We rent out small automation cells to laboratories and assembly benches. Few customers have compressed air and most treat the units roughly, so we need a micro electric parallel gripper in the 42 series.

1. Volume 1,000 a year. Works cost at most 220 euros.
2. Two jaws move together, 8 mm each, at 20 mm/s each. They take parts 16 to 27 mm across, and also hold light hollow parts from inside.
3. Grip force 30 N rated and 45 N peak at each jaw; payload 0.3 kg. The set force must not depend on how well a customer greases the unit.
4. If power fails, the part stays held. Our staff must then free it within two minutes with a simple hand tool.
5. Running into an end stop at full speed must do no harm.
6. Supply 24 V DC, 1 A at most, about 8 W in normal work. Control is built in: open and close inputs, a "gripped" output and RS-485, through one eight-way plug of 2 mm pitch. The data lines survive a 4 kV contact discharge.
7. Envelope 66 x 48 x 115 mm with jaws open, without leads. Mass at most 600 g.
8. Our carriers use two M5 screws 21 mm apart and two 4 mm dowels, also 21 mm apart, 7.5 mm nearer the jaws. We mount by the front or either side; the back stays reachable.
9. Drive and gripping head meet at the standard 42 mm motor face (22 mm pilot, M3 on a 31 mm square), so we can exchange either.
10. Customers' fingertips fix to each jaw with two M3 screws 7.5 mm apart.
11. Dry rooms, 10 to 40 °C, ten grips a minute, two shifts a day.
12. The maker is a precision machine shop with sheet-metal, casting, moulding, heat-treatment and electronics partners, and the usual suppliers of drives, bearings and fasteners.

The designer's answer:

**What the grip asks for**

1. *Load cases.* A 0.3 kg part weighs 2.9 N. Two jaws at 30 N with a friction of 0.1 hold 6 N, about twice that. The worst case for the mechanism is 45 N at the outer fingertip screw, 14.5 mm above the guide.

**Getting 30 N and a lock from a 42 mm motor**

2. *Screw and levers, not rack and pinion.* About 0.1 N m is usable from a 42 mm stepper with a 17.5 mm stack at 0.66 A. On an 8 mm pinion that gives 100 / 4 / 2 = 12.5 N a jaw, and it lets go without power. A left-and-right-hand screw across the jaws would lock, but needs a belt or bevel gears to turn the drive. I put a lead screw on the motor axis. Its nut moves a yoke, and the yoke works two bell-crank levers.

3. *Lead and lever ratio.* The screw is a bought, rolled 1/4-32 Acme, which saves cutting a thread on each shaft. Its 0.794 mm lead gives an angle of 2.4°, which locks down to a friction of 0.041. The lever arms are 7 and 10.5 mm, so the jaw moves 1.5 times as far as the nut. At 20 mm/s the motor turns at 20 / 1.5 / 0.794 = 16.8 rev/s, about 1,000 rpm; equal arms would need 1,500. Each lever's two slots stand square to each other, so the ratio stays constant over the stroke.

4. *Force balance.* At a thread friction of 0.15, 0.1 N m gives about 169 N at the nut. With an estimated lever efficiency of 0.8, each jaw gets 169 / 1.5 x 0.8 / 2 = 45 N. At a friction of 0.2 it gets about 36 N. For the last squeeze of a peak grip the driver therefore gives 0.9 A, from a chip rated for 1 A a phase, as the motor is. At a friction of 0.2 the nut then gets 134 x 0.9 / 0.66 = 183 N.

**A grip that grease doesn't set**

5. *Springs between nut and yoke.* Setting the force by motor current alone would let it drift by a fifth between those two frictions. Instead, two preloaded grip springs join nut and yoke. Together they yield at 38 N and rise by 127 N/mm. An encoder chip reads a magnet on the shaft's end, sees the jaws touch and counts the further travel. 0.5 mm gives 38 + 64 = 102 N at the nut. Two light take-up springs add about 10 N when closing, so each jaw gets 112 / 1.5 x 0.8 / 2 = 30 N; 45 N takes just over 0.9 mm and about 160 N. From inside the take-up springs work against the grip, and 45 N takes 45 x 1.5 x 2 / 0.8 + 13 = 182 N. There the count ends the squeeze at (182 − 38) / 127 = 1.13 mm, just short of the 1.2 mm at which the nut meets the yoke.

6. *End stops.* The same springs cushion a crash. The rotor carries about 0.014 J at full speed, which adds roughly 30 N at the nut. Opening, the yoke meets the guide; closing, lugs under the jaws meet the ends of their windows. The take-up springs hold the nut on one thread flank with 6 to 13 N.

7. *Thrust.* Gripping presses the front 698 bearing against a lip in the front cap with up to 170 N, the motor's limit at 0.66 A and a friction of 0.15; the bearing bears 225 N. At 0.9 A the motor could push with 169 x 0.9 / 0.66 = 230 N, and as hard at 0.66 A and a friction of 0.1, so the encoder's count, not the current, ends every squeeze. Opening loads the rear bearing, at the peak grip from inside with 182 N. A wave washer there would go flat, so a threaded ring sets 0.02 mm of end play. This is why I buy the motor as stator and rotor and make its shaft and caps.

**Jaws that don't jam under a high fingertip load**

8. *Crossed rollers.* The load acts 20.5 mm above the pin that drives the jaw. On a plain slide 17.5 mm long, friction of 0.15 would eat 2 x 0.15 x 20.5 / 17.5 = 35% of the force. Each jaw runs on two bought strips of five 2 mm rollers. Their raceways are ground into the guide and the jaws, both 420 stainless with hardened races.

9. *Levers.* They are 2.5 mm plate of 450 HB wear steel, with bronze bushes on 3 mm pins. The nut pin presses on its fork with about 90 N, a line pressure near 1,030 N/mm², which would dent soft steel. Forks and bush leave a jaw about 0.09 mm of play; the yoke's 0.07 mm in its pocket adds to it.

**Letting go without power**

10. *Release wheel.* A brass wheel on the shaft has twelve radial holes. A 1.5 mm pin through a window in the back turns it hole by hole. Two turns move the nut 1.6 mm: the first 0.5 mm relaxes the springs at rated grip, and the rest opens each jaw about 1.6 mm.

**Driver, heat and leads in the same 42 mm square**

11. *Board behind the motor.* A soft pad leads the driver chip's heat to a finned aluminium cover. Four motor leads pass a window in the rear cap to a keyed plug. No cable crosses a moving joint. A surge array clamps the RS-485 lines at the socket. Since the screw locks, the motor current can fall once a part is held.

**How the pieces are made at 1,000 a year**

- Body, caps, cover: 6061, milled and anodised. A casting would need a die and still have every bore machined.
- Guide, jaws: milled soft, hardened at the races, ground.
- Levers, bronze drive nut, brass yoke: milled.
- Shaft, bushes, release wheel, bearing nut: turned; the shaft's seats are ground.
- Yoke plate, roller stops: laser-cut 304.
- Springs: coiled. Board: etched and reflowed.
- Bought: motor kit, lead screw, bearings, roller strips, pins, screws, magnet, connectors, pad.

**Assembly and service**

1. Build the rotor with its bearings, lead screw and release wheel; close it between the caps with two tie screws, then magnetise it.
2. Run the bearing nut up to the bearing and back 15° (0.5 x 15 / 360 = 0.02 mm). Glue in the magnet, then fit and plug the board. The drive can now be tested alone.
3. Set the drive on the body, add the cover and drive two M3 x 50 screws through everything.
4. Drop in the yoke with its nut and springs; the motor draws it on. Hook in the levers and pin them from the front.
5. Fit dowels, take-up springs and guide. Lower each jaw onto its lever, slide in the rollers from the end and screw on the outer stop.

For service, a jaw comes off after its outer stop and rollers. With the two long screws out, turning the screw out of its nut frees the drive.

**Check against the brief**

- Cost: not costed; quotes must be added up against 220 euros before release. Served by the rolled screw, bought roller strips, motor kit, laser-cut plates and the absence of dies.
- Stroke and parts: met; 8 mm a jaw, gap 14 to 30 mm.
- Speed: to be tested; it needs 1,000 rpm.
- Rated 30 N: met by calculation, 36 N even at a friction of 0.2. From inside, the take-up springs cost up to 13 N: (134 − 13) / 1.5 x 0.8 / 2 = 32 N, close for an estimate; 0.9 A gives 45 N.
- Peak 45 N: met by calculation from outside, (183 + 6) / 1.5 x 0.8 / 2 = 50 N at a friction of 0.2. Not shown from inside: (182 − 13) / 1.5 x 0.8 / 2 = 45 N has no margin for the estimated 0.8. Measure that first; if it is lower, current and spring force must rise. Both grips need the 0.9 A: 0.66 A would give under 40 N from outside at that friction, and from inside (169 − 6) / 1.5 x 0.8 / 2 = 43 N at best. The peak grip, from outside and inside, with a dry and a greased screw, and the driver's heat have to be tested.
- Payload: met at a part friction of 0.1 or more.
- Force independent of grease: to be tested. Levers and jaws still rub behind the springs; their share has to be worked out.
- Hold without power: met; the screw locks above a friction of 0.041, and I reckon with 0.15. Release: to be timed; two turns are 24 strokes of the pin.
- End-stop crash: to be tested. The motor's own 169 N takes (169 − 38) / 127 = 1.03 of the springs' 1.2 mm, so the control must cut it at once.
- 24 V, 1 A, 8 W: to be tested.
- Control: the model's board carries only its two sockets; circuit and firmware are still to be worked out.
- 4 kV discharge: to be tested. For an instant the clamp may let through more than the transceiver's steady limit; compare it with the pulse rating before release.
- Envelope: met; 61 x 43 x 103.5 mm of 66 x 48 x 115, over the body's side pads.
- Mass: met; about 555 of 600 g added up by piece, with 45 g left for the board's components, above my first budget of 470 g.
- Fingertip and plug interfaces: met; two M3 7.5 mm apart, eight ways at 2 mm.
- Carrier: met at the front and on both sides. With the jaws open the guide and its stops stand out 7.8 mm past the body, so on plain sides a carrier would have to end 14.5 mm past the dowels' centres. The side holes therefore lie in pads 8.5 mm high, milled on the body, which keep a taller carrier 0.7 mm clear of the stop screws' heads.
- Motor face: missed. Pilot and screw square fit, but only two of the four screws are used. They come through the drive from behind, so only a drive built this way fits, and none with the usual tapped face. Is it enough for the buyer that these drives and heads swap among themselves? If not, the joint between drive and head must change before release. What has to be worked out is how four screws can go from the jaws' side into threads in the drive's face, clear of the pivot pins' way in, and what then holds the cover. The model doesn't have such a joint.
- Duty: life to be tested, at 10 and 40 °C, with the motor's and driver's heat.

Weak spots still open: the nut's barrel is only (8 − 6.35) / 2 = 0.8 mm thick round the thread, because it must fit between the springs. Its bending by the wings has to be worked out for fatigue; if that fails, the springs must move apart to make room for a thicker wall. The guide is open, so the unit suits dry rooms only. With the jaws closed, the inner stop screws' heads are 1.4 mm apart, and dirt can pack there; it needs a cover, which isn't in the model yet.

design.py (build123d, millimetres) builds the pieces and their assembly, and ends with product, the parts list, where each made piece names the folder of its shop programs. Its other words: bodies: what moves as one, the first standing still; joins: how the copies of a body hold; joints: a tree, each at 0 in the pose drawn; after: joints that move first; stops: copies that meet at the end of a range; loops: pins that close a linkage; couples: gears, screws, belts and cables; springs: their two ends; cables: drawn only; order: each copy with the way it comes from, and how far; show: about six seconds of the product at work; stands: false if it is held, hung or bolted down; mounted: what a wall, door or bench holds; along: threaded on before the wire is fixed; window: a spring in windows of both bodies; yearly: how many are made in a year; spec: the ratings, loads, sizes and flows of such a product; drives: what moves each axis; tools: tool points with their payload. Part 1 of 2:

FILE: design.py
"""42-series micro electric parallel gripper.

A NEMA 17 stepper with its driver on the back turns a lead screw. The nut moves a yoke through two springs;
the yoke works two forked bell-crank levers, which slide two jaws on crossed rollers in a steel guide.
"""
import math
from collections import namedtuple

from build123d import *


# Heights (_Z) are measured from the motor's front face, which stands FACE_HEIGHT above the floor.
FACE_HEIGHT = 58
LEAD_IN, EDGE_BREAK, DRILL_POINT = 0.3, 0.2, 140
PIN_D, PIN_CORE, PIN_PRESS = 2.5, 2.3, 0.02  # holes for pressed pins are reamed under size
PIN_HOLE = PIN_D - PIN_PRESS
Blind = namedtuple("Blind", "d depth core core_depth pitch", defaults=[None])  # tapped, or reamed if it has no pitch

# Motor frame: NEMA 17, with a 22 mm pilot and four M3 on a 31 mm square
FRAME, FRAME_CORNER, BOLT_PITCH, BOLT_HOLE = 42, 4, 31, 3.4
PILOT_D, PILOT_H, PILOT_PLAY = 22, 2, 0.04
FRONT_CAP_H, STACK_H, REAR_CAP_H, FRONT_CORNER, FRONT_CHAMFER = 8, 17.5, 9.5, 4.5, 0.6
STACK_FLAT, STACK_CORNER_D, STACK_LINES, STACK_LINE = 25.4, 50, 35, 0.15
STACK_CREASE, STACK_BLEND = (19.7, 14.4), 2
STACK_Z = -FRONT_CAP_H - STACK_H
REAR_Z = STACK_Z - REAR_CAP_H
COVER_BOLTS = [(s * BOLT_PITCH / 2, s * BOLT_PITCH / 2) for s in (-1, 1)]
TIE_BOLTS = [(-x, y) for x, y in COVER_BOLTS]

# Inside of the motor
STATOR_BORE, SLOT_ROOT_D, POLES, POLE_W, SHOE_T, SHOE_GAP = 22, 36, 8, 3.4, 1.2, 2
SHOE_GROOVES, SHOE_GROOVE_W, AIR_GAP = 4, 0.8, 0.08  # five teeth on each pole, at the rotor's pitch
COIL_R, COIL_L, COIL_W, END_TURN, LINK_RING_H = 12.4, 4.4, 9.2, 3, 0.6
ROTOR_D, ROTOR_H, ROTOR_TEETH, TOOTH_DEPTH, ROTOR_MAGNET_D, ROTOR_MAGNET_H = STATOR_BORE - 2 * AIR_GAP, 14.5, 50, 0.6, 19, 2
COIL_ROOM_D, FRONT_ROOM_H, REAR_ROOM_H, SPIGOT_H = 37, 4, 6, 1
BEARING_BORE, BEARING_D, BEARING_H, INNER_RING_D, OUTER_RING_BORE = 8, 19, 6, 11.5, 11.9  # 698, shielded: it bears 225 N of thrust
TRACK_D, TRACK_BALL, TRACK_PLAY, SHIELD_D, SHIELD_DROP = 13.5, 3.2, 0.05, 16.6, 0.3
LIP_BORE, TIE_SEAT_D, TIE_SEAT_H, ROTOR_MAGNET_BORE = 16.2, 6, 3.2, 10.4
LEAD_WINDOW, LEAD_WINDOW_Y = (12, 5.4), 14.5

# The front cap's lip takes the thrust of closing, and a threaded ring behind the rear bearing that of opening.
# A two-pin driver runs the ring up to the bearing and turns it back to 0.02 of end play; thread locker keeps it there
RING_TAP, RING_H = Blind(20, 3.3, 19.5, 4.4, 0.5), REAR_CAP_H - BEARING_H
RING_BORE, RING_NOSE_D, RING_NOSE_H, RING_RECESS_H, RING_HOLE_D, RING_HOLE_PITCH = 8.8, 18.8, 1, 0.5, 2.2, 14

# Screw shaft and lead screw
INCH = 25.4
SCREW_D, LEAD = INCH / 4, INCH / 32  # rolled Acme thread 1/4-32, greased
SCREW_Z, SCREW_END_Z, SCREW_CHAMFER, SHANK_PRESS = 5, 25.5, 0.6, 0.01  # the shank comes ground
SHANK_L, SHANK_HOLE = 7, Blind(5, 7.5, 4.8, 8.2)
ROTOR_SEAT_D, ROTOR_PRESS, JOURNAL_PRESS, COLLAR_D = 10, 0.01, 0.005, 11  # the journals are ground to k5
MAGNET_D, MAGNET_H, MAGNET_POCKET_D, MAGNET_POCKET_H = 6, 2.5, 6.1, 2
ROTOR_Z = STACK_Z + (STACK_H - ROTOR_H) / 2

# Without power, a 1.5 mm pin through the window in the body's back turns the release wheel hole by hole; a turn or two frees a part
WHEEL_D, WHEEL_NOSE_H, WHEEL_PRESS, WHEEL_HOLES, WHEEL_HOLE_D, WHEEL_HOLE_L = 15.4, 1, 0.015, 12, 1.6, 2.6
RELEASE_Z, RELEASE_H, RELEASE_SWING = 3.3, 4.6, 17
WHEEL_Z = BEARING_H - FRONT_CAP_H
WHEEL_BORE = BEARING_BORE + JOURNAL_PRESS - WHEEL_PRESS

# Body
BODY_W, BODY_D, BODY_H, BODY_CORNER = 44, 43, 26.5, 5.3
BEVEL_H, BEVEL_ANGLE = 6, 20
MOUNT_PITCH, FRONT_MOUNT_Z, SIDE_MOUNT_Z, DOWEL_RISE = 21, 5, 4.5, 7.5
SIDE_PAD_T, SIDE_PAD_W, SIDE_PAD_H, SIDE_PAD_CORNER = 8.5, 31, 17, 1  # they keep a side carrier clear of the open jaws' stop screws
MOUNT_TAP, MOUNT_DOWEL, MOUNT_MOUTH = Blind(5, 7, 4.2, 8.3, 0.8), Blind(4, 3.5, 3.8, 4.1), 0.1
PIVOT_X, PIVOT_Z, PIVOT_D, PIVOT_L = 13, 18.5, 3, 14
PIVOT_CORE, PIVOT_RELIEF_D, PIVOT_RELIEF_L = 2.8, 3.1, 13
BOLT_TAP, PILOT_BORE_H = Blind(3, 9.5, 2.5, 10.5, 0.5), 7.5
POCKET_Z, POCKET_R, POCKET_PLAY, POCKET_END_GAP = 5.5, 3.2, 0.07, 0.2
LEVER_SLOT_L, LEVER_SLOT_W, LEVER_SLOT_R, LEVER_SLOT_Z = 40, 6.4, 2.6, 18
ARM_ROOM_L, ARM_ROOM_Z, HUB_GAP = 22, 13, 0.25

# Guide
GUIDE_L, GUIDE_W, GUIDE_H = 57, 25, 8.5
SIDE_GROOVE_R, SIDE_GROOVE_DEPTH = 0.75, 0.45
CHANNEL_W, CHANNEL_R, FLOOR_H, WINDOW_L, WINDOW_R = 18.4, 0.5, 3.5, 16, 1.3
GUIDE_SCREW_X, GUIDE_SCREW_Y, GUIDE_HOLE, GUIDE_SEAT_D, GUIDE_SEAT_H = 18, 6.3, 2.9, 5, 1.6
GUIDE_TAP, GUIDE_DOWEL, GUIDE_DOWEL_HOLE = Blind(2.5, 5, 2.05, 6, 0.45), Blind(PIN_HOLE, 3, PIN_CORE, 3.6), 2.53
GUIDE_SCREWS = [(sx * GUIDE_SCREW_X, sy * GUIDE_SCREW_Y) for sx in (-1, 1) for sy in (-1, 1)]
GUIDE_DOWELS = [(s * PIVOT_X, s * GUIDE_SCREW_Y) for s in (-1, 1)]
GUIDE_TOP_Z = BODY_H + GUIDE_H

# Crossed rollers in 90 degree vees
ROLLER_D, ROLLER_L, ROLLER_EDGE, ROLLER_LEAN, ROLLERS, ROLLER_PITCH, RACE_DROP = 2, 1.8, 0.1, 45, 5, 2.7, 2.25
ROLLER_ROW = [((k - (ROLLERS - 1) / 2) * ROLLER_PITCH, (-1) ** k * ROLLER_LEAN) for k in range(ROLLERS)]
CAGE_L, CAGE_H, CAGE_T, CAGE_PLAY = 14.2, 4.2, 0.6, 0.1
SLIDER_W, SLIDER_H = 16.4, 4.7
RACE_MOUTH_D, RACE_MOUTH_ANGLE = 3, 60  # leads the rollers in and lifts the jaw onto them
RACE_RELIEF = 0.6  # run-out for the grinding wheel
RACE_Y = (CHANNEL_W + SLIDER_W) / 4
ROLLER_PRELOAD = 0.002  # set by choosing the roller strips' grade to suit the ground raceways
VEE = (ROLLER_D - ROLLER_PRELOAD) / math.sqrt(2)  # from a roller's centre to the root of its groove

# Jaws; their sizes along x count from the middle of the finger
FINGER_T, FINGER_W, FINGER_H, OPENING = 7, 10, 19, 30
STROKE = 8  # of each jaw
FINGER_TAP_D, FINGER_TAP_PITCH, FINGER_HOLE_TIP, FINGER_HOLE_PITCH = 3, 0.5, 4.5, 7.5
FINGER_HOLES = [FINGER_H - FINGER_HOLE_TIP - k * FINGER_HOLE_PITCH for k in range(2)]
FINGER_ROOT_R = 0.5
FINGER_X = (OPENING + FINGER_T) / 2
STOP_T, STOP_W, STOP_H, STOP_R, STOP_HOLE, STOP_SCREW_Y, STOP_SCREW_DROP = 0.5, 16.2, 4.5, 0.4, 1.8, 3, 2.8
STOP_TAP = Blind(1.6, 3.2, 1.25, 4, 0.35)
SLIDER_IN, SLIDER_OUT = -8, GUIDE_L / 2 - STOP_T - FINGER_X
LUG_L, LUG_W, LUG_H, CLEVIS_DROP = 6.6, 6, 3.6, 3.7

# Levers
JAW_ARM, NUT_ARM, JAW_PIN_L, NUT_PIN_L = 10.5, 7, 6, 8
LEVER_T, ARM_W, HUB_D, FORK_PLAY, FORK_ROOT, FORK_TIP_R = 2.5, 5.8, 8.4, 0.02, 0.3, 0.8
FORK_W = PIN_D + FORK_PLAY  # finished to a gauge pin; forks and bush together leave a jaw 0.09 of play
JAW_FORK_L, NUT_FORK_L, CLEVIS_W, LEVER_FILLET = 12.2, 8.4, 2.7, 3.2
BUSH_D, BUSH_L, BUSH_PRESS, BUSH_PLAY = 5, 6, 0.03, 0.02  # a sizing ball restores the bore once the bush is pressed in
SWING = math.degrees(math.atan(STROKE / 2 / JAW_ARM))  # each way from upright
NUT_TRAVEL = STROKE * NUT_ARM / JAW_ARM
JAW_PIN_X, JAW_PIN_Z = PIVOT_X + STROKE / 2, PIVOT_Z + JAW_ARM
NUT_PIN_X, NUT_PIN_Z = PIVOT_X - NUT_ARM, PIVOT_Z + NUT_TRAVEL / 2
JAW_PIN = (JAW_PIN_X - FINGER_X, JAW_PIN_Z - GUIDE_TOP_Z)  # x and z in the jaw
LUG_X = PIVOT_X - (WINDOW_L - LUG_L) / 2 + STROKE - FINGER_X

# Nut and yoke
# Two grip springs lie in windows of both and are squeezed either way: they cushion the stops, and their travel sets the grip.
# Together they give way at 38 N and rise by 127 N/mm: 0.5 mm gives 30 N at each jaw, 0.9 mm gives 45 N.
# Two take-up springs under the guide keep the nut on one flank of its thread with 6 to 13 N.
Spring = namedtuple("Spring", "wire outer coils free fitted")
GRIP_SPRING, GRIP_SPRING_Y, OVERTRAVEL, SPRING_PLAY = Spring(1.2, 6, 3, 8.8, 8.5), 7.5, 1.2, 0.2
NUT_W, NUT_D, NUT_CORNER, NUT_FILLET, NUT_FLOAT = 8, 8.5, 1.2, 2.6, 0.1
WING_L, WING_W, WING_H = 20.8, 3, 2.3
YOKE_W, YOKE_D, YOKE_H, YOKE_R, BRIDGE_H, PIN_RELIEF_D = 17, 23.2, 12.3, 3.5, 2.5, 2.6
PLATE_W, PLATE_T, PLATE_SCREW_PITCH, PLATE_TAP = 16.4, 1.5, (11.6, 18.4), Blind(1.6, 4.1, 1.25, 4.8, 0.35)
TAKE_UP_PLACES, TAKE_UP_SEAT_H = [(s * 5.9, s * 5.9) for s in (1, -1)], 1
TAKE_UP_SPRING = Spring(0.4, 3, 25, 24, YOKE_H + TAKE_UP_SEAT_H)
NUT_PIN_HOLE = Blind(PIN_HOLE, (YOKE_D + NUT_PIN_L) / 2, PIN_CORE, (YOKE_D + NUT_PIN_L) / 2 + 1)
NUT_H = GRIP_SPRING.fitted + 2 * WING_H
YOKE_Z = BODY_H - YOKE_H  # with the jaws open, the yoke stops under the guide
NUT_Z = YOKE_Z + GRIP_SPRING.fitted / 2
PLATE_SCREWS = [(sx * PLATE_SCREW_PITCH[0] / 2, sy * PLATE_SCREW_PITCH[1] / 2) for sx in (-1, 1) for sy in (-1, 1)]
# Length and floor of the lever slot's three steps; the middle one seats the hubs in line with the pivot holes
LEVER_STEPS = [(LEVER_SLOT_L, LEVER_SLOT_Z), (2 * (PIVOT_X + HUB_GAP) + HUB_D, PIVOT_Z - HUB_D / 2 - HUB_GAP), (ARM_ROOM_L, ARM_ROOM_Z)]

# Driver cover
COVER_H, SINK_D, SINK_BASE_H, FIN_H, FINS, FIN_T, FIN_GAP = 6.5, 37.5, 3.3, 4.7, 10, 1.1, 3
FIN_PITCH, SINK_W = FIN_T + FIN_GAP, FINS * FIN_T + (FINS - 1) * FIN_GAP
COVER_DEPTH = COVER_H + SINK_BASE_H + FIN_H
COVER_SCREW_L = 50
NOTCH_R = 3.2  # round the heads of the two cover screws
PORT_W, PORT_D, PORT_Y, PORT_R = 5 * FIN_PITCH - FIN_T, 5.5, -17, 1.6
CAVITY_W, CAVITY_ARM, CAVITY_R, CAVITY_H = 35.6, 22.4, 3.2, 8.6
PAD_W, PAD_T, PAD_SQUEEZE, PEDESTAL_D, DRIVER_Y = 5, 1.5, 0.4, 7.5, 7

# Board and its posts, which also centre the cover
BOARD_T, BOARD_GAP, BOARD_HOLE, POST_D, POST_H = 1.6, 0.5, 2.2, 6.2, 3.2
POST_TAP = Blind(2, 4.1, 1.6, 4.9, 0.4)
POSTS = [(sx * (CAVITY_W / 2 - CAVITY_R), sy * (CAVITY_ARM / 2 - CAVITY_R)) for sx in (-1, 1) for sy in (-1, 1)]
BOARD_Z = REAR_Z - POST_H - BOARD_T
PEDESTAL_DROP = POST_H + BOARD_T + PAD_T - PAD_SQUEEZE

# Connectors; row: how far the pins lie from the middle of the housing
Connector = namedtuple("Connector", "ways pitch length width height mated wall floor row")
PH = Connector(8, 2, 17.9, 4.5, 6, 8, 0.5, 1.5, -0.55)  # JST PH
PICO = Connector(4, 1.25, 6.75, 3.5, 5.5, 6.9, 0.4, 2.5, 0.3)  # Molex PicoBlade, lying on the board's open side
MOTOR_SOCKET_X, MOTOR_SOCKET_Y = 9.7, 13.4  # the middle of its back
LEAD_X, LEAD_Y, LEAD_PITCH, LEAD_BEND_R, LEAD_NOTCH_W, LEAD_NOTCH_Y = -4.5, 14.7, 0.9, 2.5, 3, 12.3
WIRE_D, CORE_D, MOTOR_WIRE_D, WIRE_BEND_R, WIRE_STRIP = 1.3, 0.5, 0.7, 40, 1
PLUG_GRIP = 0.04
WIRE_COLOURS = ["red", "black", "yellow", "green", "blue", "white", "orange", "brown"]

ON_FACE = (Align.CENTER, Align.CENTER, Align.MIN)
UNDER_FACE = (Align.CENTER, Align.CENTER, Align.MAX)


# ---------------------------------------------------------------- outlines and tools

def octagon(width, depth, corner):
    with BuildSketch() as outline:
        Rectangle(width, depth)
        chamfer(outline.vertices(), corner)
    return outline.sketch


def turned(*points):
    """A solid about z from its half section, (radius, z) by (radius, z)."""
    with BuildPart() as solid:
        with BuildSketch(Plane.XZ):
            Polygon(*points, align=None)
        revolve(axis=Axis.Z)
    return solid.part


def blind_hole(hole, mouth=EDGE_BREAK):
    """What a tapped or reamed hole takes away below z = 0: chamfer, finished length, drilled length and point."""
    r, core = hole.d / 2, hole.core / 2
    point = core / math.tan(math.radians(DRILL_POINT / 2))
    return turned((0, 0), (r + mouth, 0), (r, -mouth), (r, -hole.depth), (core, -hole.depth),
                  (core, -hole.core_depth), (0, -hole.core_depth - point))


def rims(part, z, *diameters):
    """The round edges of these diameters at height z."""
    circles = part.edges().filter_by(GeomType.CIRCLE).filter_by_position(Axis.Z, z - 0.01, z + 0.01)
    return [e for e in circles if any(abs(2 * e.radius - d) < 0.01 for d in diameters)]


def corners_at(sketch, points):
    return [sketch.vertices().sort_by_distance((x, y, 0))[0] for x, y in points]


def cavity_outline(inset=0):
    """The cross-shaped room in the driver cover; inset, it is the outline of the board."""
    reach, arm = CAVITY_W / 2 - inset, CAVITY_ARM / 2 - inset
    port, front = PORT_W / 2 - inset, PORT_Y - PORT_D / 2 + inset
    outer, inner = CAVITY_R - inset, CAVITY_R + inset
    half = [(port, front, PORT_R - inset), (port, -arm, inner), (reach, -arm, outer),
            (reach, arm, outer), (arm, arm, inner), (arm, reach, outer)]
    corners = half + [(-x, y, r) for x, y, r in reversed(half)]
    with BuildSketch() as outline:
        Polygon(*[(x, y) for x, y, _ in corners], align=None)
        for x, y, r in corners:
            fillet(corners_at(outline, [(x, y)]), r)
    return outline.sketch


def screw_notches():
    """The two corners of the heat sink that make room for the cover screws."""
    side = FRAME / 2
    middle = BOLT_PITCH / 2 - NOTCH_R + side / 2
    with BuildSketch() as notches:
        with Locations((-middle, -middle), (middle, middle)):
            RectangleRounded(side, side, NOTCH_R)
    return notches.sketch


def stack_outline(inset=0):
    """A lamination's rim: four flats, which blend down to a crease on each side of the four arched corners."""
    side, flat, crown = FRAME / 2, STACK_FLAT / 2, STACK_CORNER_D / 2 / math.sqrt(2)
    with BuildSketch() as outline:
        with BuildLine():
            FilletPolyline((side, 0), (side, flat), STACK_CREASE, radius=STACK_BLEND)
            ThreePointArc(STACK_CREASE, (crown, crown), STACK_CREASE[::-1])
            FilletPolyline(STACK_CREASE[::-1], (flat, side), (0, side), radius=STACK_BLEND)
            mirror(about=Plane.YZ)
            mirror(about=Plane.XZ)
        make_face()
        if inset:
            offset(amount=-inset, kind=Kind.INTERSECTION)
    return outline.sketch


def release_window():
    """The fan that the release pin sweeps behind the motor's axis."""
    mouth = WHEEL_HOLE_D / 2 + BODY_D / 2 * math.tan(math.radians(RELEASE_SWING))
    with BuildSketch() as window:
        Polygon((WHEEL_HOLE_D / 2, 0), (mouth, BODY_D / 2), (-mouth, BODY_D / 2), (-WHEEL_HOLE_D / 2, 0), align=None)
    return window.sketch


def pocket_outline():
    with BuildSketch() as outline:
        RectangleRounded(YOKE_W + POCKET_PLAY, YOKE_D + 2 * POCKET_END_GAP, POCKET_R)
    return outline.sketch


def nut_outline(gap=0):
    """The nut's barrel and wings; with a gap, their way through the yoke and its plate."""
    with BuildSketch() as outline:
        Circle(NUT_W / 2 + gap)
        SlotOverall(WING_L + 2 * gap, WING_W + 2 * gap, rotation=90)
        fillet(corners_at(outline, [(sx * WING_W / 2, sy * NUT_W / 2) for sx in (-1, 1) for sy in (-1, 1)]), NUT_FILLET - gap)
    return outline.sketch


def raceway_mouth():
    """The cone that a raceway's lead-in takes away below z = 0."""
    return turned((0, 0), (RACE_MOUTH_D / 2, 0), (0, -RACE_MOUTH_D / 2 / math.tan(math.radians(RACE_MOUTH_ANGLE / 2))))


def raceway_section():
    """The two vees that face each other round a roller, with their reliefs."""
    with BuildSketch() as section:
        RegularPolygon(VEE, 4)
        Rectangle(2 * VEE, RACE_RELIEF)
    return section.sketch


def lever_outline():
    """The bell crank without its slots: jaw arm along +y, nut arm along -x."""
    half = ARM_W / 2
    with BuildSketch() as outline:
        Rectangle(ARM_W, JAW_FORK_L, align=(Align.CENTER, Align.MIN))
        Rectangle(NUT_FORK_L, ARM_W, align=(Align.MAX, Align.CENTER))
        fillet(corners_at(outline, [(-half, half)]), LEVER_FILLET)
        tips = [(s * half, JAW_FORK_L) for s in (-1, 1)] + [(-NUT_FORK_L, s * half) for s in (-1, 1)]
        fillet(corners_at(outline, tips), FORK_TIP_R)
        Circle(HUB_D / 2)
    return outline.sketch


# ---------------------------------------------------------------- gripper head

def make_body():
    mount, dowel = blind_hole(MOUNT_TAP, MOUNT_MOUTH), blind_hole(MOUNT_DOWEL, MOUNT_MOUTH)
    bolt, guide_screw, guide_dowel = blind_hole(BOLT_TAP), blind_hole(GUIDE_TAP), blind_hole(GUIDE_DOWEL)
    bevel = BEVEL_H * math.tan(math.radians(BEVEL_ANGLE))
    with BuildPart() as body:
        extrude(octagon(BODY_W, BODY_D, BODY_CORNER), amount=BODY_H)
        extrude(octagon(BODY_W + 2 * SIDE_PAD_T, SIDE_PAD_W, SIDE_PAD_CORNER), amount=SIDE_PAD_H)
        with BuildSketch(Plane.YZ):
            Polygon((BODY_D / 2, BODY_H - BEVEL_H), (BODY_D / 2, BODY_H), (BODY_D / 2 - bevel, BODY_H), align=None)
            mirror(about=Plane.YZ)
        extrude(amount=BODY_W / 2, both=True, mode=Mode.SUBTRACT)
        # NEMA 17 face
        Cylinder(PILOT_D / 2, PILOT_BORE_H, align=ON_FACE, mode=Mode.SUBTRACT)
        chamfer(rims(body, 0, PILOT_D), LEAD_IN)
        with Locations(-Plane.XY), GridLocations(BOLT_PITCH, BOLT_PITCH, 2, 2):
            add(bolt, mode=Mode.SUBTRACT)
        extrude(release_window(), amount=RELEASE_H, mode=Mode.SUBTRACT)
        # The pocket guides the yoke and keeps it from turning; the slot takes the levers
        with BuildSketch(Plane.XY.offset(POCKET_Z)):
            add(pocket_outline())
        extrude(amount=BODY_H, mode=Mode.SUBTRACT)
        for length, floor in LEVER_STEPS:
            with BuildSketch(Plane.XY.offset(floor)):
                RectangleRounded(length, LEVER_SLOT_W, LEVER_SLOT_R)
            extrude(amount=BODY_H, mode=Mode.SUBTRACT)
        chamfer(body.faces().sort_by(Axis.Z)[-1].inner_wires()[0].edges(), LEAD_IN)
        with Locations(*[(x, y, BODY_H) for x, y in GUIDE_SCREWS]):
            add(guide_screw, mode=Mode.SUBTRACT)
        with Locations(*[(x, y, BODY_H) for x, y in GUIDE_DOWELS]):
            add(guide_dowel, mode=Mode.SUBTRACT)
        # Two M5 and two dowel holes in the front and in each side; the back stays free for the release
        for face in (Plane((0, -BODY_D / 2, FRONT_MOUNT_Z), (1, 0, 0), (0, -1, 0)),
                     *[Plane((side * (BODY_W / 2 + SIDE_PAD_T), 0, SIDE_MOUNT_Z), (0, side, 0), (side, 0, 0)) for side in (-1, 1)]):
            with Locations(face), GridLocations(MOUNT_PITCH, 0, 2, 1):
                add(mount, mode=Mode.SUBTRACT)
                with Locations((0, DOWEL_RISE)):
                    add(dowel, mode=Mode.SUBTRACT)
        # Pivot holes: reamed from the front to a shoulder, relieved at both mouths
        with Locations(Plane.XZ), Locations((-PIVOT_X, PIVOT_Z), (PIVOT_X, PIVOT_Z)):
            Cylinder(PIVOT_CORE / 2, BODY_D, mode=Mode.SUBTRACT)
            with Locations((0, 0, -PIVOT_L / 2)):
                Cylinder((PIVOT_D - PIN_PRESS) / 2, BODY_D, align=ON_FACE, mode=Mode.SUBTRACT)
            with Locations(*[(0, 0, s * (BODY_D - PIVOT_RELIEF_L) / 2) for s in (-1, 1)]):
                Cylinder(PIVOT_RELIEF_D / 2, PIVOT_RELIEF_L, mode=Mode.SUBTRACT)
    return body.part


def make_guide():
    raceway, mouth, seat = raceway_section(), raceway_mouth(), TAKE_UP_SPRING.outer + SPRING_PLAY
    with BuildPart() as guide:
        Box(GUIDE_L, GUIDE_W, GUIDE_H, align=ON_FACE)
        chamfer(guide.edges().filter_by(Plane.XY), EDGE_BREAK)
        with BuildSketch(Plane.YZ):
            with Locations((0, FLOOR_H)):
                RectangleRounded(CHANNEL_W, GUIDE_H, CHANNEL_R, align=(Align.CENTER, Align.MIN))
            with Locations(*[(s * RACE_Y, GUIDE_H - RACE_DROP) for s in (-1, 1)]):
                add(raceway)
            with Locations(*[(s * (GUIDE_W / 2 + SIDE_GROOVE_R - SIDE_GROOVE_DEPTH), GUIDE_H / 2) for s in (-1, 1)]):
                Circle(SIDE_GROOVE_R)
        extrude(amount=GUIDE_L / 2, both=True, mode=Mode.SUBTRACT)
        with Locations(*[Plane((end * GUIDE_L / 2, s * RACE_Y, GUIDE_H - RACE_DROP), z_dir=(end, 0, 0)) for end in (-1, 1) for s in (-1, 1)]):
            add(mouth, mode=Mode.SUBTRACT)
        # The inner ends of the windows stop the jaws' lugs
        with BuildSketch():
            with GridLocations(2 * PIVOT_X, 0, 2, 1):
                RectangleRounded(WINDOW_L, LEVER_SLOT_W, WINDOW_R)
        extrude(amount=FLOOR_H, mode=Mode.SUBTRACT)
        with Locations(*[(x, y, FLOOR_H) for x, y in GUIDE_SCREWS]):
            CounterBoreHole(GUIDE_HOLE / 2, GUIDE_SEAT_D / 2, GUIDE_SEAT_H)
        with Locations(*GUIDE_DOWELS):
            Hole(GUIDE_DOWEL_HOLE / 2)
        with Locations(*TAKE_UP_PLACES):
            Cylinder(seat / 2, TAKE_UP_SEAT_H, align=ON_FACE, mode=Mode.SUBTRACT)
        chamfer(rims(guide, 0, GUIDE_DOWEL_HOLE, seat), LEAD_IN)
    return guide.part


def make_jaw():
    """The origin is the middle of the finger's root; +x points away from the gripped part."""
    raceway, mouth, stop_screw = raceway_section(), raceway_mouth(), blind_hole(STOP_TAP, MOUNT_MOUTH)
    with BuildPart() as jaw:
        with BuildSketch(Plane.YZ.offset(SLIDER_IN)):
            Rectangle(SLIDER_W, SLIDER_H, align=(Align.CENTER, Align.MAX))
            with Locations(*[(s * RACE_Y, -RACE_DROP) for s in (-1, 1)]):
                add(raceway, mode=Mode.SUBTRACT)
        extrude(amount=SLIDER_OUT - SLIDER_IN)
        Box(FINGER_T, FINGER_W, FINGER_H, align=ON_FACE)
        chamfer(jaw.edges().group_by(Axis.Z)[-1], EDGE_BREAK)
        fillet(jaw.faces().filter_by(Plane.XY).sort_by(Axis.Z)[-2].inner_wires()[0].edges(), FINGER_ROOT_R)
        # Clevis for the lever's fork
        with BuildSketch(Plane.XY.offset(-SLIDER_H)):
            with Locations((LUG_X, 0)):
                RectangleRounded(LUG_L, LUG_W, WINDOW_R)
        extrude(amount=-LUG_H)
        with Locations((0, 0, -CLEVIS_DROP)):
            Box(GUIDE_L, CLEVIS_W, GUIDE_H, align=UNDER_FACE, mode=Mode.SUBTRACT)
        with Locations(Plane.XZ), Locations(JAW_PIN):
            Hole(PIN_HOLE / 2)
        # M3 for the user's fingertips, M1.6 for the roller stops
        for side, end in ((-1, SLIDER_IN), (1, SLIDER_OUT)):
            with Locations(*[Plane((side * FINGER_T / 2, 0, z), z_dir=(side, 0, 0)) for z in FINGER_HOLES]):
                CounterSinkHole(FINGER_TAP_D / 2, FINGER_TAP_D / 2 + EDGE_BREAK, FINGER_T, 90)
            with Locations(*[Plane((end, s * STOP_SCREW_Y, -STOP_SCREW_DROP), z_dir=(side, 0, 0)) for s in (-1, 1)]):
                add(stop_screw, mode=Mode.SUBTRACT)
            with Locations(*[Plane((end, s * RACE_Y, -RACE_DROP), z_dir=(side, 0, 0)) for s in (-1, 1)]):
                add(mouth, mode=Mode.SUBTRACT)
    return jaw.part


def make_roller_stop():
    """It shuts the ends of a jaw's vees. The origin is the middle of the upper edge."""
    with BuildPart() as stop:
        with BuildSketch():
            RectangleRounded(STOP_W, STOP_H, STOP_R, align=(Align.CENTER, Align.MAX))
            with Locations(*[(s * STOP_SCREW_Y, -STOP_SCREW_DROP) for s in (-1, 1)]):
                Circle(STOP_HOLE / 2, mode=Mode.SUBTRACT)
        extrude(amount=STOP_T)
    return stop.part


def make_lever():
    with BuildPart() as lever:
        with BuildSketch() as plate:
            add(lever_outline())
            SlotCenterPoint((0, JAW_FORK_L), (0, JAW_ARM - FORK_ROOT), FORK_W, mode=Mode.SUBTRACT)
            SlotCenterPoint((-NUT_FORK_L, 0), (FORK_ROOT - NUT_ARM, 0), FORK_W, mode=Mode.SUBTRACT)
            mouths = [(s * FORK_W / 2, JAW_FORK_L) for s in (-1, 1)] + [(-NUT_FORK_L, s * FORK_W / 2) for s in (-1, 1)]
            chamfer(corners_at(plate, mouths), LEAD_IN)
        extrude(amount=LEVER_T / 2, both=True)
        Hole(BUSH_D / 2)
    return lever.part


def make_lever_bush():
    with BuildPart() as bush:
        Cylinder((BUSH_D + BUSH_PRESS) / 2, BUSH_L)
        chamfer(bush.edges().filter_by(GeomType.CIRCLE), LEAD_IN)
        Hole((PIVOT_D + BUSH_PLAY) / 2)
        for z in (-BUSH_L / 2, BUSH_L / 2):
            chamfer(rims(bush, z, PIVOT_D + BUSH_PLAY), LEAD_IN)
    return bush.part


def make_drive_nut():
    """The origin is its middle. Each pair of wings holds a grip spring; the corners of its waist end the overtravel."""
    with BuildPart() as nut:
        extrude(nut_outline(), amount=NUT_H / 2, both=True)
        extrude(octagon(NUT_W, NUT_D, NUT_CORNER), amount=GRIP_SPRING.fitted / 2 - OVERTRAVEL, both=True)
        with GridLocations(0, NUT_D + WING_L, 1, 2):
            Box(NUT_W, WING_L, GRIP_SPRING.fitted, mode=Mode.SUBTRACT)
        Hole(SCREW_D / 2)
        for z in (-NUT_H / 2, NUT_H / 2):
            chamfer(rims(nut, z, SCREW_D), LEAD_IN)
    return nut.part


def make_yoke():
    """It stands on z = 0; the nut and the grip springs go in from below."""
    plate_screw, bore = blind_hole(PLATE_TAP, MOUNT_MOUTH), GRIP_SPRING.outer + SPRING_PLAY
    pin, take_up = blind_hole(NUT_PIN_HOLE), TAKE_UP_SPRING.outer + SPRING_PLAY
    with BuildPart() as yoke:
        with BuildSketch():
            RectangleRounded(YOKE_W, YOKE_D, YOKE_R)
        extrude(amount=YOKE_H)
        chamfer(yoke.edges().filter_by(Plane.XY), LEAD_IN)
        with Locations(-Plane.XY), GridLocations(0, 2 * GRIP_SPRING_Y, 1, 2):
            CounterSinkHole(bore / 2, bore / 2 + LEAD_IN, GRIP_SPRING.fitted, 90)
        with BuildSketch():
            RectangleRounded(NUT_W + 2 * NUT_FLOAT, NUT_D + 2 * NUT_FLOAT, WING_W / 2 + NUT_FLOAT)
        extrude(amount=GRIP_SPRING.fitted, mode=Mode.SUBTRACT)
        extrude(nut_outline(NUT_FLOAT), amount=YOKE_H, mode=Mode.SUBTRACT)
        with Locations(-Plane.XY), Locations(*PLATE_SCREWS):
            add(plate_screw, mode=Mode.SUBTRACT)
        with Locations(*[(x, y, YOKE_H) for x, y in TAKE_UP_PLACES]):
            CounterSinkHole(take_up / 2, take_up / 2 + LEAD_IN, YOKE_H, 90)
        # Clevis for the levers; the pins go in from the front, to a shoulder
        with Locations((0, 0, BRIDGE_H)):
            Box(YOKE_W, CLEVIS_W, YOKE_H, align=ON_FACE, mode=Mode.SUBTRACT)
        with Locations(Plane.XZ.offset(YOKE_D / 2)), Locations(*[(s * NUT_PIN_X, NUT_PIN_Z - YOKE_Z) for s in (-1, 1)]):
            add(pin, mode=Mode.SUBTRACT)
            Hole(PIN_RELIEF_D / 2, (YOKE_D - NUT_PIN_L) / 2)
    return yoke.part


def make_yoke_plate():
    """It shuts the nut and the springs into the yoke."""
    with BuildPart() as plate:
        with BuildSketch():
            RectangleRounded(PLATE_W, YOKE_D, YOKE_R)
            add(nut_outline(NUT_FLOAT), mode=Mode.SUBTRACT)
            with Locations(*PLATE_SCREWS):
                Circle(STOP_HOLE / 2, mode=Mode.SUBTRACT)
        extrude(amount=PLATE_T)
    return plate.part


def coil_spring(spring):
    with BuildPart() as coil:
        Cylinder(spring.outer / 2, spring.fitted, align=ON_FACE)
        Hole(spring.outer / 2 - spring.wire)
    return coil.part


def make_grip_spring():
    return coil_spring(GRIP_SPRING)


def make_take_up_spring():
    return coil_spring(TAKE_UP_SPRING)


# ---------------------------------------------------------------- motor

def end_cap(height, corner, edge, room, seat):
    """What both caps share. The stator lies on z = 0, and the spigot rises into its bore."""
    spigot = STATOR_BORE - PILOT_PLAY
    with BuildPart() as cap:
        extrude(octagon(FRAME, FRAME, corner), amount=-height)
        chamfer(cap.edges().group_by(Axis.Z)[-1], EDGE_BREAK)
        chamfer(cap.edges().group_by(Axis.Z)[0], edge)
        Cylinder(COIL_ROOM_D / 2, room, align=UNDER_FACE, mode=Mode.SUBTRACT)
        with Locations((0, 0, SPIGOT_H)):
            Cylinder(spigot / 2, room + SPIGOT_H, align=UNDER_FACE)
            CounterBoreHole(LIP_BORE / 2, BEARING_D / 2, seat + SPIGOT_H)
        chamfer(rims(cap, SPIGOT_H, spigot, BEARING_D), LEAD_IN)
    return cap.part


def make_front_cap():
    with BuildPart() as cap:
        add(end_cap(FRONT_CAP_H, FRONT_CORNER, FRONT_CHAMFER, FRONT_ROOM_H, BEARING_H))
        for places, across in ((COVER_BOLTS, BOLT_HOLE), (TIE_BOLTS, BOLT_TAP.d)):  # tapped for the tie screws
            with Locations(*[(x, -y) for x, y in places]):
                Hole(across / 2)
        with BuildSketch(Plane.XY.offset(-FRONT_CAP_H)):  # NEMA 17 pilot
            Circle((PILOT_D - PILOT_PLAY) / 2)
            Circle(LIP_BORE / 2, mode=Mode.SUBTRACT)
        extrude(amount=-PILOT_H)
        chamfer(rims(cap, -FRONT_CAP_H - PILOT_H, PILOT_D - PILOT_PLAY), LEAD_IN)
    return cap.part


def make_rear_cap():
    board_screw = blind_hole(POST_TAP)
    with BuildPart() as cap:
        add(end_cap(REAR_CAP_H, FRAME_CORNER, EDGE_BREAK, REAR_ROOM_H, BEARING_H))
        with Locations(Location((0, 0, -REAR_CAP_H), (180, 0, 0))):  # tapped for the bearing nut
            CounterBoreHole(RING_TAP.core / 2, RING_TAP.d / 2, RING_TAP.depth, RING_TAP.core_depth)
        chamfer(rims(cap, -REAR_CAP_H, RING_TAP.d), EDGE_BREAK)
        with Locations(*COVER_BOLTS, *TIE_BOLTS):
            Hole(BOLT_HOLE / 2)
        with Locations(*[(x, y, -REAR_CAP_H) for x, y in POSTS]):
            Cylinder(POST_D / 2, POST_H, align=UNDER_FACE)
        chamfer(rims(cap, -REAR_CAP_H - POST_H, POST_D), LEAD_IN)
        with Locations(*[Location((x, y, -REAR_CAP_H - POST_H), (180, 0, 0)) for x, y in POSTS]):
            add(board_screw, mode=Mode.SUBTRACT)
        with Locations(*[(x, y, -REAR_CAP_H) for x, y in TIE_BOLTS]):
            Cylinder(TIE_SEAT_D / 2, TIE_SEAT_H, align=ON_FACE, mode=Mode.SUBTRACT)
        with BuildSketch():  # way for the motor's leads
            with Locations((0, LEAD_WINDOW_Y)):
                SlotOverall(*LEAD_WINDOW)
        extrude(amount=-REAR_CAP_H, mode=Mode.SUBTRACT)
    return cap.part


def make_bearing_nut():
    """Its nose meets the rear bearing's outer ring at z = 0; the recess clears the shield and the inner ring."""
    with BuildPart() as nut:
        with Locations((0, 0, -RING_NOSE_H)):
            Cylinder(RING_TAP.d / 2, RING_H - RING_NOSE_H, align=UNDER_FACE)
        chamfer(nut.edges().filter_by(GeomType.CIRCLE), LEAD_IN)
        Cylinder(RING_NOSE_D / 2, RING_NOSE_H, align=UNDER_FACE)
        CounterBoreHole(RING_BORE / 2, SHIELD_D / 2, RING_RECESS_H)
        with GridLocations(RING_HOLE_PITCH, 0, 2, 1):
            Hole(RING_HOLE_D / 2)
    return nut.part


def make_release_wheel():
    """Its nose stands on the front bearing's inner ring at z = 0."""
    height, pin_hole = SCREW_Z - WHEEL_Z, Location((0, 0, RELEASE_Z - WHEEL_Z), (0, 90, 0))
    with BuildPart() as wheel:
        Cylinder(COLLAR_D / 2, WHEEL_NOSE_H, align=ON_FACE)
        with Locations((0, 0, WHEEL_NOSE_H)):
            Cylinder(WHEEL_D / 2, height - WHEEL_NOSE_H, align=ON_FACE)
        Hole(WHEEL_BORE / 2)
        chamfer(rims(wheel, 0, WHEEL_BORE), LEAD_IN)
        with PolarLocations(WHEEL_D / 2, WHEEL_HOLES), Locations(pin_hole):
            Hole(WHEEL_HOLE_D / 2, WHEEL_HOLE_L)
    return wheel.part


def make_screw_shaft():
    """The motor's shaft, whose nose takes the lead screw. The origin lies in the motor's front face."""
    journal, seat, shank = (BEARING_BORE + JOURNAL_PRESS) / 2, (ROTOR_SEAT_D + ROTOR_PRESS) / 2, blind_hole(SHANK_HOLE, LEAD_IN)
    steps = [(journal, REAR_Z, STACK_Z), (seat, STACK_Z, ROTOR_Z + ROTOR_H), (COLLAR_D / 2, ROTOR_Z + ROTOR_H, -FRONT_CAP_H),
             (journal, -FRONT_CAP_H, SCREW_Z)]
    with BuildPart() as shaft:
        with BuildSketch(Plane.XZ):
            for r, z0, z1 in steps:
                with Locations((0, z0)):
                    Rectangle(r, z1 - z0, align=Align.MIN)
        revolve(axis=Axis.Z)
        for r, z in ((journal, REAR_Z), (seat, STACK_Z), (journal, SCREW_Z)):
            chamfer(rims(shaft, z, 2 * r), LEAD_IN)
        with Locations((0, 0, REAR_Z)):
            Cylinder(MAGNET_POCKET_D / 2, MAGNET_POCKET_H, align=ON_FACE, mode=Mode.SUBTRACT)
        with Locations((0, 0, SCREW_Z)):
            add(shank, mode=Mode.SUBTRACT)
    return shaft.part


def make_stator():
    pitch, tooth = (STACK_H + STACK_LINE) / STACK_LINES, 360 / ROTOR_TEETH
    with BuildPart() as lamination:
        extrude(stack_outline(), amount=pitch - STACK_LINE, dir=(0, 0, 1))
    with BuildPart() as stator:
        extrude(stack_outline(STACK_LINE), amount=STACK_H, dir=(0, 0, 1))
        with Locations(*[(0, 0, k * pitch) for k in range(STACK_LINES)]):
            add(lamination.part)
        with BuildSketch():
            Circle(SLOT_ROOT_D / 2)
            Circle(STATOR_BORE / 2 + SHOE_T, mode=Mode.SUBTRACT)
            with PolarLocations(SLOT_ROOT_D / 2, POLES):
                Rectangle(SLOT_ROOT_D - STATOR_BORE, POLE_W, mode=Mode.SUBTRACT)
            with PolarLocations(STATOR_BORE / 2, POLES, 180 / POLES):
                Rectangle(4 * SHOE_T, SHOE_GAP)
            with PolarLocations(0, POLES), PolarLocations(STATOR_BORE / 2, SHOE_GROOVES, (1 - SHOE_GROOVES) / 2 * tooth, SHOE_GROOVES * tooth):
                Rectangle(2 * TOOTH_DEPTH, SHOE_GROOVE_W)
            Circle(STATOR_BORE / 2)
            with GridLocations(BOLT_PITCH, BOLT_PITCH, 2, 2):
                Circle(BOLT_HOLE / 2)
        extrude(amount=STACK_H, mode=Mode.SUBTRACT)
    return stator.part


def make_winding():
    """A coil round each pole, and the ring that links them into two phases."""
    with BuildPart() as coil:
        with BuildSketch(Plane.YZ.offset(COIL_R)):
            with Locations((0, STACK_H / 2)):
                RectangleRounded(COIL_W, STACK_H + 2 * END_TURN, END_TURN)
                Rectangle(POLE_W, STACK_H, mode=Mode.SUBTRACT)
        extrude(amount=COIL_L)
    with BuildPart() as winding:
        with BuildSketch(Plane.XY.offset(-END_TURN)):
            Circle(COIL_R + COIL_L - LINK_RING_H)
            Circle(COIL_R + LINK_RING_H, mode=Mode.SUBTRACT)
        extrude(amount=LINK_RING_H / 2, both=True)
        with PolarLocations(0, POLES):
            add(coil.part)
    return winding.part


def make_rotor():
    """Two toothed cups, half a tooth apart, with the magnet between them, which clears the shaft."""
    cup = (ROTOR_H - ROTOR_MAGNET_H) / 2
    with BuildPart() as rotor:
        Cylinder(ROTOR_MAGNET_D / 2, ROTOR_H, align=ON_FACE)
        for z, turn in ((0, 0), (ROTOR_H - cup, 180 / ROTOR_TEETH)):
            with BuildSketch(Plane.XY.offset(z)):
                Circle(ROTOR_D / 2)
                with PolarLocations(ROTOR_D / 2, ROTOR_TEETH, turn):
                    Rectangle(2 * TOOTH_DEPTH, math.pi * ROTOR_D / ROTOR_TEETH / 2, mode=Mode.SUBTRACT)
            extrude(amount=cup)
        Hole(ROTOR_SEAT_D / 2)
        with Locations((0, 0, ROTOR_H / 2)):
            Cylinder(ROTOR_MAGNET_BORE / 2, ROTOR_MAGNET_H, mode=Mode.SUBTRACT)
    return rotor.part


def make_inner_ring():
    with BuildPart() as ring:
        Cylinder(INNER_RING_D / 2, BEARING_H, align=ON_FACE)
        Hole(BEARING_BORE / 2)
        for z in (0, BEARING_H):
            chamfer(rims(ring, z, BEARING_BORE), EDGE_BREAK)
        with Locations((0, 0, BEARING_H / 2)):
            Torus(TRACK_D / 2, TRACK_BALL / 2 + TRACK_PLAY, mode=Mode.SUBTRACT)
    return ring.part


def make_outer_ring():
    with BuildPart() as ring:
        Cylinder(BEARING_D / 2, BEARING_H, align=ON_FACE)
        chamfer(ring.edges().filter_by(GeomType.CIRCLE), EDGE_BREAK)
        Hole(OUTER_RING_BORE / 2)
        with Locations((0, 0, 0), (0, 0, BEARING_H)):
            Cylinder(SHIELD_D / 2, 2 * SHIELD_DROP, mode=Mode.SUBTRACT)
        with Locations((0, 0, BEARING_H / 2)):
            Torus(TRACK_D / 2, TRACK_BALL / 2)
    return ring.part


# ---------------------------------------------------------------- driver

def make_driver_cover():
    """The rim that meets the motor lies on z = 0."""
    with BuildPart() as cover:
        extrude(octagon(FRAME, FRAME, FRAME_CORNER), amount=-COVER_H)
        chamfer(cover.edges().group_by(Axis.Z)[-1], EDGE_BREAK)
        # Heat sink
        with BuildSketch(Plane.XZ) as comb:
            with Locations((0, -COVER_H)):
                Rectangle(SINK_W, SINK_BASE_H, align=(Align.CENTER, Align.MAX))
                with GridLocations(FIN_PITCH, 0, FINS, 1):
                    Rectangle(FIN_T, SINK_BASE_H + FIN_H, align=(Align.CENTER, Align.MAX))
            chamfer(comb.vertices().group_by(Axis.Y)[0], EDGE_BREAK)
        extrude(amount=SINK_D / 2, both=True)
        with BuildSketch(Plane.XY.offset(-COVER_H)):
            add(screw_notches())
        extrude(amount=-COVER_DEPTH, mode=Mode.SUBTRACT)
        # Room for the board, with a pedestal under the driver chip
        extrude(cavity_outline(), amount=-CAVITY_H, mode=Mode.SUBTRACT)
        chamfer(cover.faces().sort_by(Axis.Z)[-1].inner_wires()[0].edges(), LEAD_IN)
        with Locations((0, DRIVER_Y, -CAVITY_H)):
            Cylinder(PEDESTAL_D / 2, CAVITY_H - PEDESTAL_DROP, align=ON_FACE)
        # Port for the plug
        with BuildSketch():
            with Locations((0, PORT_Y)):
                RectangleRounded(PORT_W, PORT_D, PORT_R)
        extrude(amount=-COVER_DEPTH, mode=Mode.SUBTRACT)
        with Locations(*COVER_BOLTS):
            Hole(BOLT_HOLE / 2)
    return cover.part


def contacts(kind, y):
    """Where the pins of a connector lie, whose housing is centred on (0, y)."""
    return [((k - (kind.ways - 1) / 2) * kind.pitch, y + kind.row) for k in range(kind.ways)]


def make_driver_board():
    with BuildPart() as board:
        with BuildSketch():
            add(cavity_outline(BOARD_GAP))
            SlotCenterPoint((LEAD_X, FRAME / 2), (LEAD_X, LEAD_NOTCH_Y + LEAD_NOTCH_W / 2), LEAD_NOTCH_W, mode=Mode.SUBTRACT)  # for the motor's leads
        extrude(amount=BOARD_T)
        with Locations(*POSTS):
            Hole(BOARD_HOLE / 2)
    return board.part


def make_socket(kind):
    """A shrouded header on z = 0, with a keyway in the wall away from its pins."""
    with BuildPart() as socket:
        Box(kind.length, kind.width, kind.height, align=ON_FACE)
        add(make_plug(kind, 0), mode=Mode.SUBTRACT)
    return socket.part


def make_plug(kind, grip=PLUG_GRIP):
    with BuildPart() as plug:
        with BuildSketch(Plane.XY.offset(kind.floor)):
            Rectangle(kind.length - 2 * kind.wall + grip, kind.width - 2 * kind.wall)
            with Locations((0, -math.copysign(kind.width - kind.wall, kind.row) / 2)):
                Rectangle((kind.ways - 2) * kind.pitch, kind.wall)
        extrude(amount=kind.height - kind.floor)
        with Locations((0, 0, kind.height)):
            Box(kind.length, kind.width, kind.mated - kind.height, align=ON_FACE)
    return plug.part


def lead_path():
    """A supply lead from the back of its plug to its cut end, in the plug's own axes."""
    angle = math.asin((FACE_HEIGHT + BOARD_Z - PH.mated) / (WIRE_BEND_R + CORE_D / 2))
    with BuildLine(Plane.XZ) as path:
        JernArc((0, PH.mated), (0, 1), WIRE_BEND_R, -math.degrees(angle))
    return path.line.edge()


def make_supply_plug():
    path = lead_path()
    with BuildPart() as core:
        with BuildSketch(Plane.XY.offset(PH.mated)):
            Circle(CORE_D / 2)
        sweep(path=path)
    with BuildPart() as plug:
        add(make_plug(PH))
        with Locations(*contacts(PH, 0)):
            add(core.part)
    return plug.part


def make_thermal_pad():
    with BuildPart() as pad:
        Box(PAD_W, PAD_W, PAD_T, align=ON_FACE)
    return pad.part


# ---------------------------------------------------------------- standard parts

def make_pin(d, length, end=EDGE_BREAK):
    with BuildPart() as pin:
        Cylinder(d / 2, length, align=ON_FACE)
        chamfer(pin.edges().filter_by(GeomType.CIRCLE), end)
    return pin.part


def make_roller():
    with BuildPart() as roller:
        Cylinder(ROLLER_D / 2, ROLLER_L)
        chamfer(roller.edges().filter_by(GeomType.CIRCLE), ROLLER_EDGE)
    return roller.part


def make_roller_cage():
    """The strip lies along x. Each pocket leans with its roller and reaches round both its ends, so the rollers are captive."""
    with BuildPart() as cage:
        with BuildSketch(Plane.XZ):
            RectangleRounded(CAGE_L, CAGE_H, STOP_R)
        extrude(amount=CAGE_T / 2, both=True)
        with Locations(*[Location((x, 0, 0), (lean, 0, 0)) for x, lean in ROLLER_ROW]):
            Cylinder((ROLLER_D + CAGE_PLAY) / 2, ROLLER_L + CAGE_PLAY, mode=Mode.SUBTRACT)
    return cage.part


def make_lead_screw():
    """The origin lies in the shoulder between thread and shank."""
    shank = SHANK_HOLE.d + SHANK_PRESS
    with BuildPart() as screw:
        Cylinder(SCREW_D / 2, SCREW_END_Z - SCREW_Z, align=ON_FACE)
        Cylinder(shank / 2, SHANK_L, align=UNDER_FACE)
        chamfer(rims(screw, SCREW_END_Z - SCREW_Z, SCREW_D), SCREW_CHAMFER)
        chamfer(rims(screw, -SHANK_L, shank), LEAD_IN)
    return screw.part


def make_screw(d, length, head_d, head_h, key, crown, cross=False):
    """With a hexagon socket or a cross recess; crown is the radius that rounds its head."""
    with BuildPart() as screw:
        Cylinder(head_d / 2, head_h, align=ON_FACE)
        fillet(rims(screw, head_h, head_d), crown)
        Cylinder(d / 2, length, align=UNDER_FACE)
        chamfer(rims(screw, -length, d), d / 8)
        with BuildSketch(Plane.XY.offset(head_h)):
            if cross:
                Rectangle(key, key / 4)
                Rectangle(key / 4, key)
            else:
                RegularPolygon(key / 2, 6, major_radius=False)
        extrude(amount=-head_h / 2, mode=Mode.SUBTRACT)
    return screw.part


# ---------------------------------------------------------------- assembly

def point(x, y, z):
    return [x, y, FACE_HEIGHT + z]


def at(x, y, z, turn=(0, 0, 0)):
    return Location(point(x, y, z), turn)

FLIP, ALONG_Y = (180, 0, 0), (-90, 0, 0)
PORT = at(0, PORT_Y, BOARD_Z, (0, 180, 0))
MOTOR_PORT = Plane(point(MOTOR_SOCKET_X, MOTOR_SOCKET_Y, BOARD_Z - PICO.width / 2), (0, 1, 0), (-1, 0, 0)).location
SIDES = [Rot(0, 0, 0), Rot(0, 0, 180)]  # the right jaw, then the left
SLIDER_ENDS = [Plane(point(FINGER_X + end, 0, GUIDE_TOP_Z), (0, way, 0), (way, 0, 0)).location
               for way, end in ((-1, SLIDER_IN), (1, SLIDER_OUT))]
# The cages travel half as far as their jaw, so with the jaw open they lie at its inner end.
CAGE_X, RACE_Z = FINGER_X + (SLIDER_IN + SLIDER_OUT) / 2 - STROKE / 4, GUIDE_TOP_Z - RACE_DROP
CAGES = [(sx * CAGE_X, sy * RACE_Y) for sx in (1, -1) for sy in (-1, 1)]
ROLLER_PLACES = [(x + along, y, lean if y > 0 else -lean) for x, y in CAGES for along, lean in ROLLER_ROW]

if __name__ == "__main__":
    jaw, lever, bush = make_jaw(), make_lever(), make_lever_bush()
    roller, cage, roller_stop = make_roller(), make_roller_cage(), make_roller_stop()
    inner_ring, outer_ring = make_inner_ring(), make_outer_ring()
    short_pin, nut_pin, pivot_pin = make_pin(PIN_D, JAW_PIN_L), make_pin(PIN_D, NUT_PIN_L), make_pin(PIVOT_D, PIVOT_L, LEAD_IN)
    tie_screw, cover_screw = make_screw(3, 30, 5.5, 3, 2.5, 0.3), make_screw(3, COVER_SCREW_L, 5.6, 2.4, 3, 1.3, cross=True)
    guide_screw, board_screw = make_screw(2.5, 6, 4.7, 1.4, 1.5, 1.2), make_screw(2, 5, 3.8, 2, 1.5, 0.2)
    stop_screw, plate_screw = (make_screw(1.6, length, 3.2, 1.3, 1.7, 0.7, cross=True) for length in (3, 5))
    grip_spring, take_up_spring = make_grip_spring(), make_take_up_spring()
    assembly = Compound(children=[
        at(0, 0, 0) * make_body(),  # Body-1
        at(0, 0, -FRONT_CAP_H, FLIP) * make_front_cap(),  # Front cap-1
        at(0, 0, STACK_Z) * make_stator(),  # Stator-1
        at(0, 0, STACK_Z) * make_winding(),  # Stator winding-1
        at(0, 0, STACK_Z) * make_rear_cap(),  # Rear cap-1
        at(0, 0, 0) * make_screw_shaft(),  # Screw shaft-1
        at(0, 0, ROTOR_Z) * make_rotor(),  # Rotor-1
        *[at(0, 0, z) * inner_ring for z in (-FRONT_CAP_H, STACK_Z - BEARING_H)],  # Bearing inner ring
        *[at(0, 0, z) * outer_ring for z in (-FRONT_CAP_H, STACK_Z - BEARING_H)],  # Bearing outer ring
        at(0, 0, STACK_Z - BEARING_H) * make_bearing_nut(),  # Bearing nut-1
        at(0, 0, WHEEL_Z) * make_release_wheel(),  # Release wheel-1
        at(0, 0, SCREW_Z) * make_lead_screw(),  # Lead screw-1
        at(0, 0, REAR_Z + MAGNET_POCKET_H - MAGNET_H) * make_pin(MAGNET_D, MAGNET_H),  # Magnet-1
        *[at(x, y, REAR_Z + TIE_SEAT_H, FLIP) * tie_screw for x, y in TIE_BOLTS],  # Tie screw
        at(0, 0, BOARD_Z) * make_driver_board(),  # Driver board-1
        *[at(x, y, BOARD_Z, FLIP) * board_screw for x, y in POSTS],  # Board screw
        MOTOR_PORT * make_socket(PICO),  # Motor socket-1
        MOTOR_PORT * make_plug(PICO),  # Motor plug-1
        PORT * make_socket(PH),  # Supply socket-1
        PORT * make_supply_plug(),  # Supply plug-1
        at(0, DRIVER_Y, REAR_Z - PEDESTAL_DROP) * make_thermal_pad(),  # Thermal pad-1
        at(0, 0, REAR_Z) * make_driver_cover(),  # Driver cover-1
        *[at(x, y, REAR_Z - COVER_H, FLIP) * cover_screw for x, y in COVER_BOLTS],  # Cover screw
        at(0, 0, NUT_Z) * make_drive_nut(),  # Drive nut-1
        at(0, 0, YOKE_Z) * make_yoke(),  # Yoke-1
        at(0, 0, YOKE_Z - PLATE_T) * make_yoke_plate(),  # Yoke plate-1
        *[at(x, y, YOKE_Z - PLATE_T, FLIP) * plate_screw for x, y in PLATE_SCREWS],  # Plate screw
        *[side * at(0, GRIP_SPRING_Y, YOKE_Z) * grip_spring for side in SIDES],  # Grip spring
        *[at(x, y, YOKE_Z) * take_up_spring for x, y in TAKE_UP_PLACES],  # Take-up spring
        *[side * at(NUT_PIN_X, -NUT_PIN_L / 2, NUT_PIN_Z, ALONG_Y) * nut_pin for side in SIDES],  # Nut pin
        *[side * at(PIVOT_X, 0, PIVOT_Z, (90, 0, -SWING)) * lever for side in SIDES],  # Lever
        *[side * at(PIVOT_X, 0, PIVOT_Z, ALONG_Y) * bush for side in SIDES],  # Lever bush
        *[side * at(PIVOT_X, -PIVOT_L / 2, PIVOT_Z, ALONG_Y) * pivot_pin for side in SIDES],  # Pivot pin
        *[at(x, y, BODY_H - GUIDE_DOWEL.depth) * short_pin for x, y in GUIDE_DOWELS],  # Guide dowel
        at(0, 0, BODY_H) * make_guide(),  # Guide-1
        *[at(x, y, BODY_H + FLOOR_H - GUIDE_SEAT_H) * guide_screw for x, y in GUIDE_SCREWS],  # Guide screw
        *[side * at(FINGER_X, 0, GUIDE_TOP_Z) * jaw for side in SIDES],  # Jaw
        *[side * at(JAW_PIN_X, -JAW_PIN_L / 2, JAW_PIN_Z, ALONG_Y) * short_pin for side in SIDES],  # Jaw pin
        *[at(x, y, RACE_Z, (0, 0, 0 if y > 0 else 180)) * cage for x, y in CAGES],  # Roller cage
        *[at(x, y, RACE_Z, (lean, 0, 0)) * roller for x, y, lean in ROLLER_PLACES],  # Roller
        *[side * end * roller_stop for side in SIDES for end in SLIDER_ENDS],  # Roller stop
        *[side * end * Pos(s * STOP_SCREW_Y, -STOP_SCREW_DROP, STOP_T) * stop_screw
          for side in SIDES for end in SLIDER_ENDS for s in (-1, 1)],  # Stop screw
    ])


def copies(piece, count, first=1):
    return [f"{piece}-{k}" for k in range(first, first + count)]


def thread(male, d, pitch, start, end):
    return {"male": male, "d": d, "pitch": pitch, "from": [0, 0, start], "to": [0, 0, end]}


def put(names, way=None, travel=None):
    step = {"put": [names] if isinstance(names, str) else names}
    return step | {"from": way, "travel": travel} if way else step


UP, DOWN, FRONT, ACROSS = [0, 0, 1], [0, 0, -1], [0, -1, 0], [0, 1, 0]
HANDS = [(1, 1, "right"), (2, -1, "left")]  # number of the copies, sign of x, name
HARD_STEEL = {"material": "bearing steel 100Cr6", "finish": "steel"}
ROLLS = {"friction": True, "planet": True}
JAW_JOINTS = {"right": "grip", "left": "left jaw"}
MOTOR = "frameless hybrid stepper motor kit, 42 mm, 17.5 mm stack, 1.8 deg, 1 A, 3.5 ohm, 0.22 N m"
ROLLER_STRIP = "crossed-roller strip for linear ways, five rollers 2 x 1.8 captive in an acetal cage, graded"
GRIP_FORCE, GRIP_TORQUE = 30, 100  # N at each jaw, and N mm at the motor at 0.66 A; estimates


def supply_lead(x, y):
    path = PORT * Pos(x, y) * lead_path()
    covered = 1 - WIRE_STRIP / path.length
    return [["frame", list(path @ t), list(path % t)] for t in (0, covered / 2, covered)]
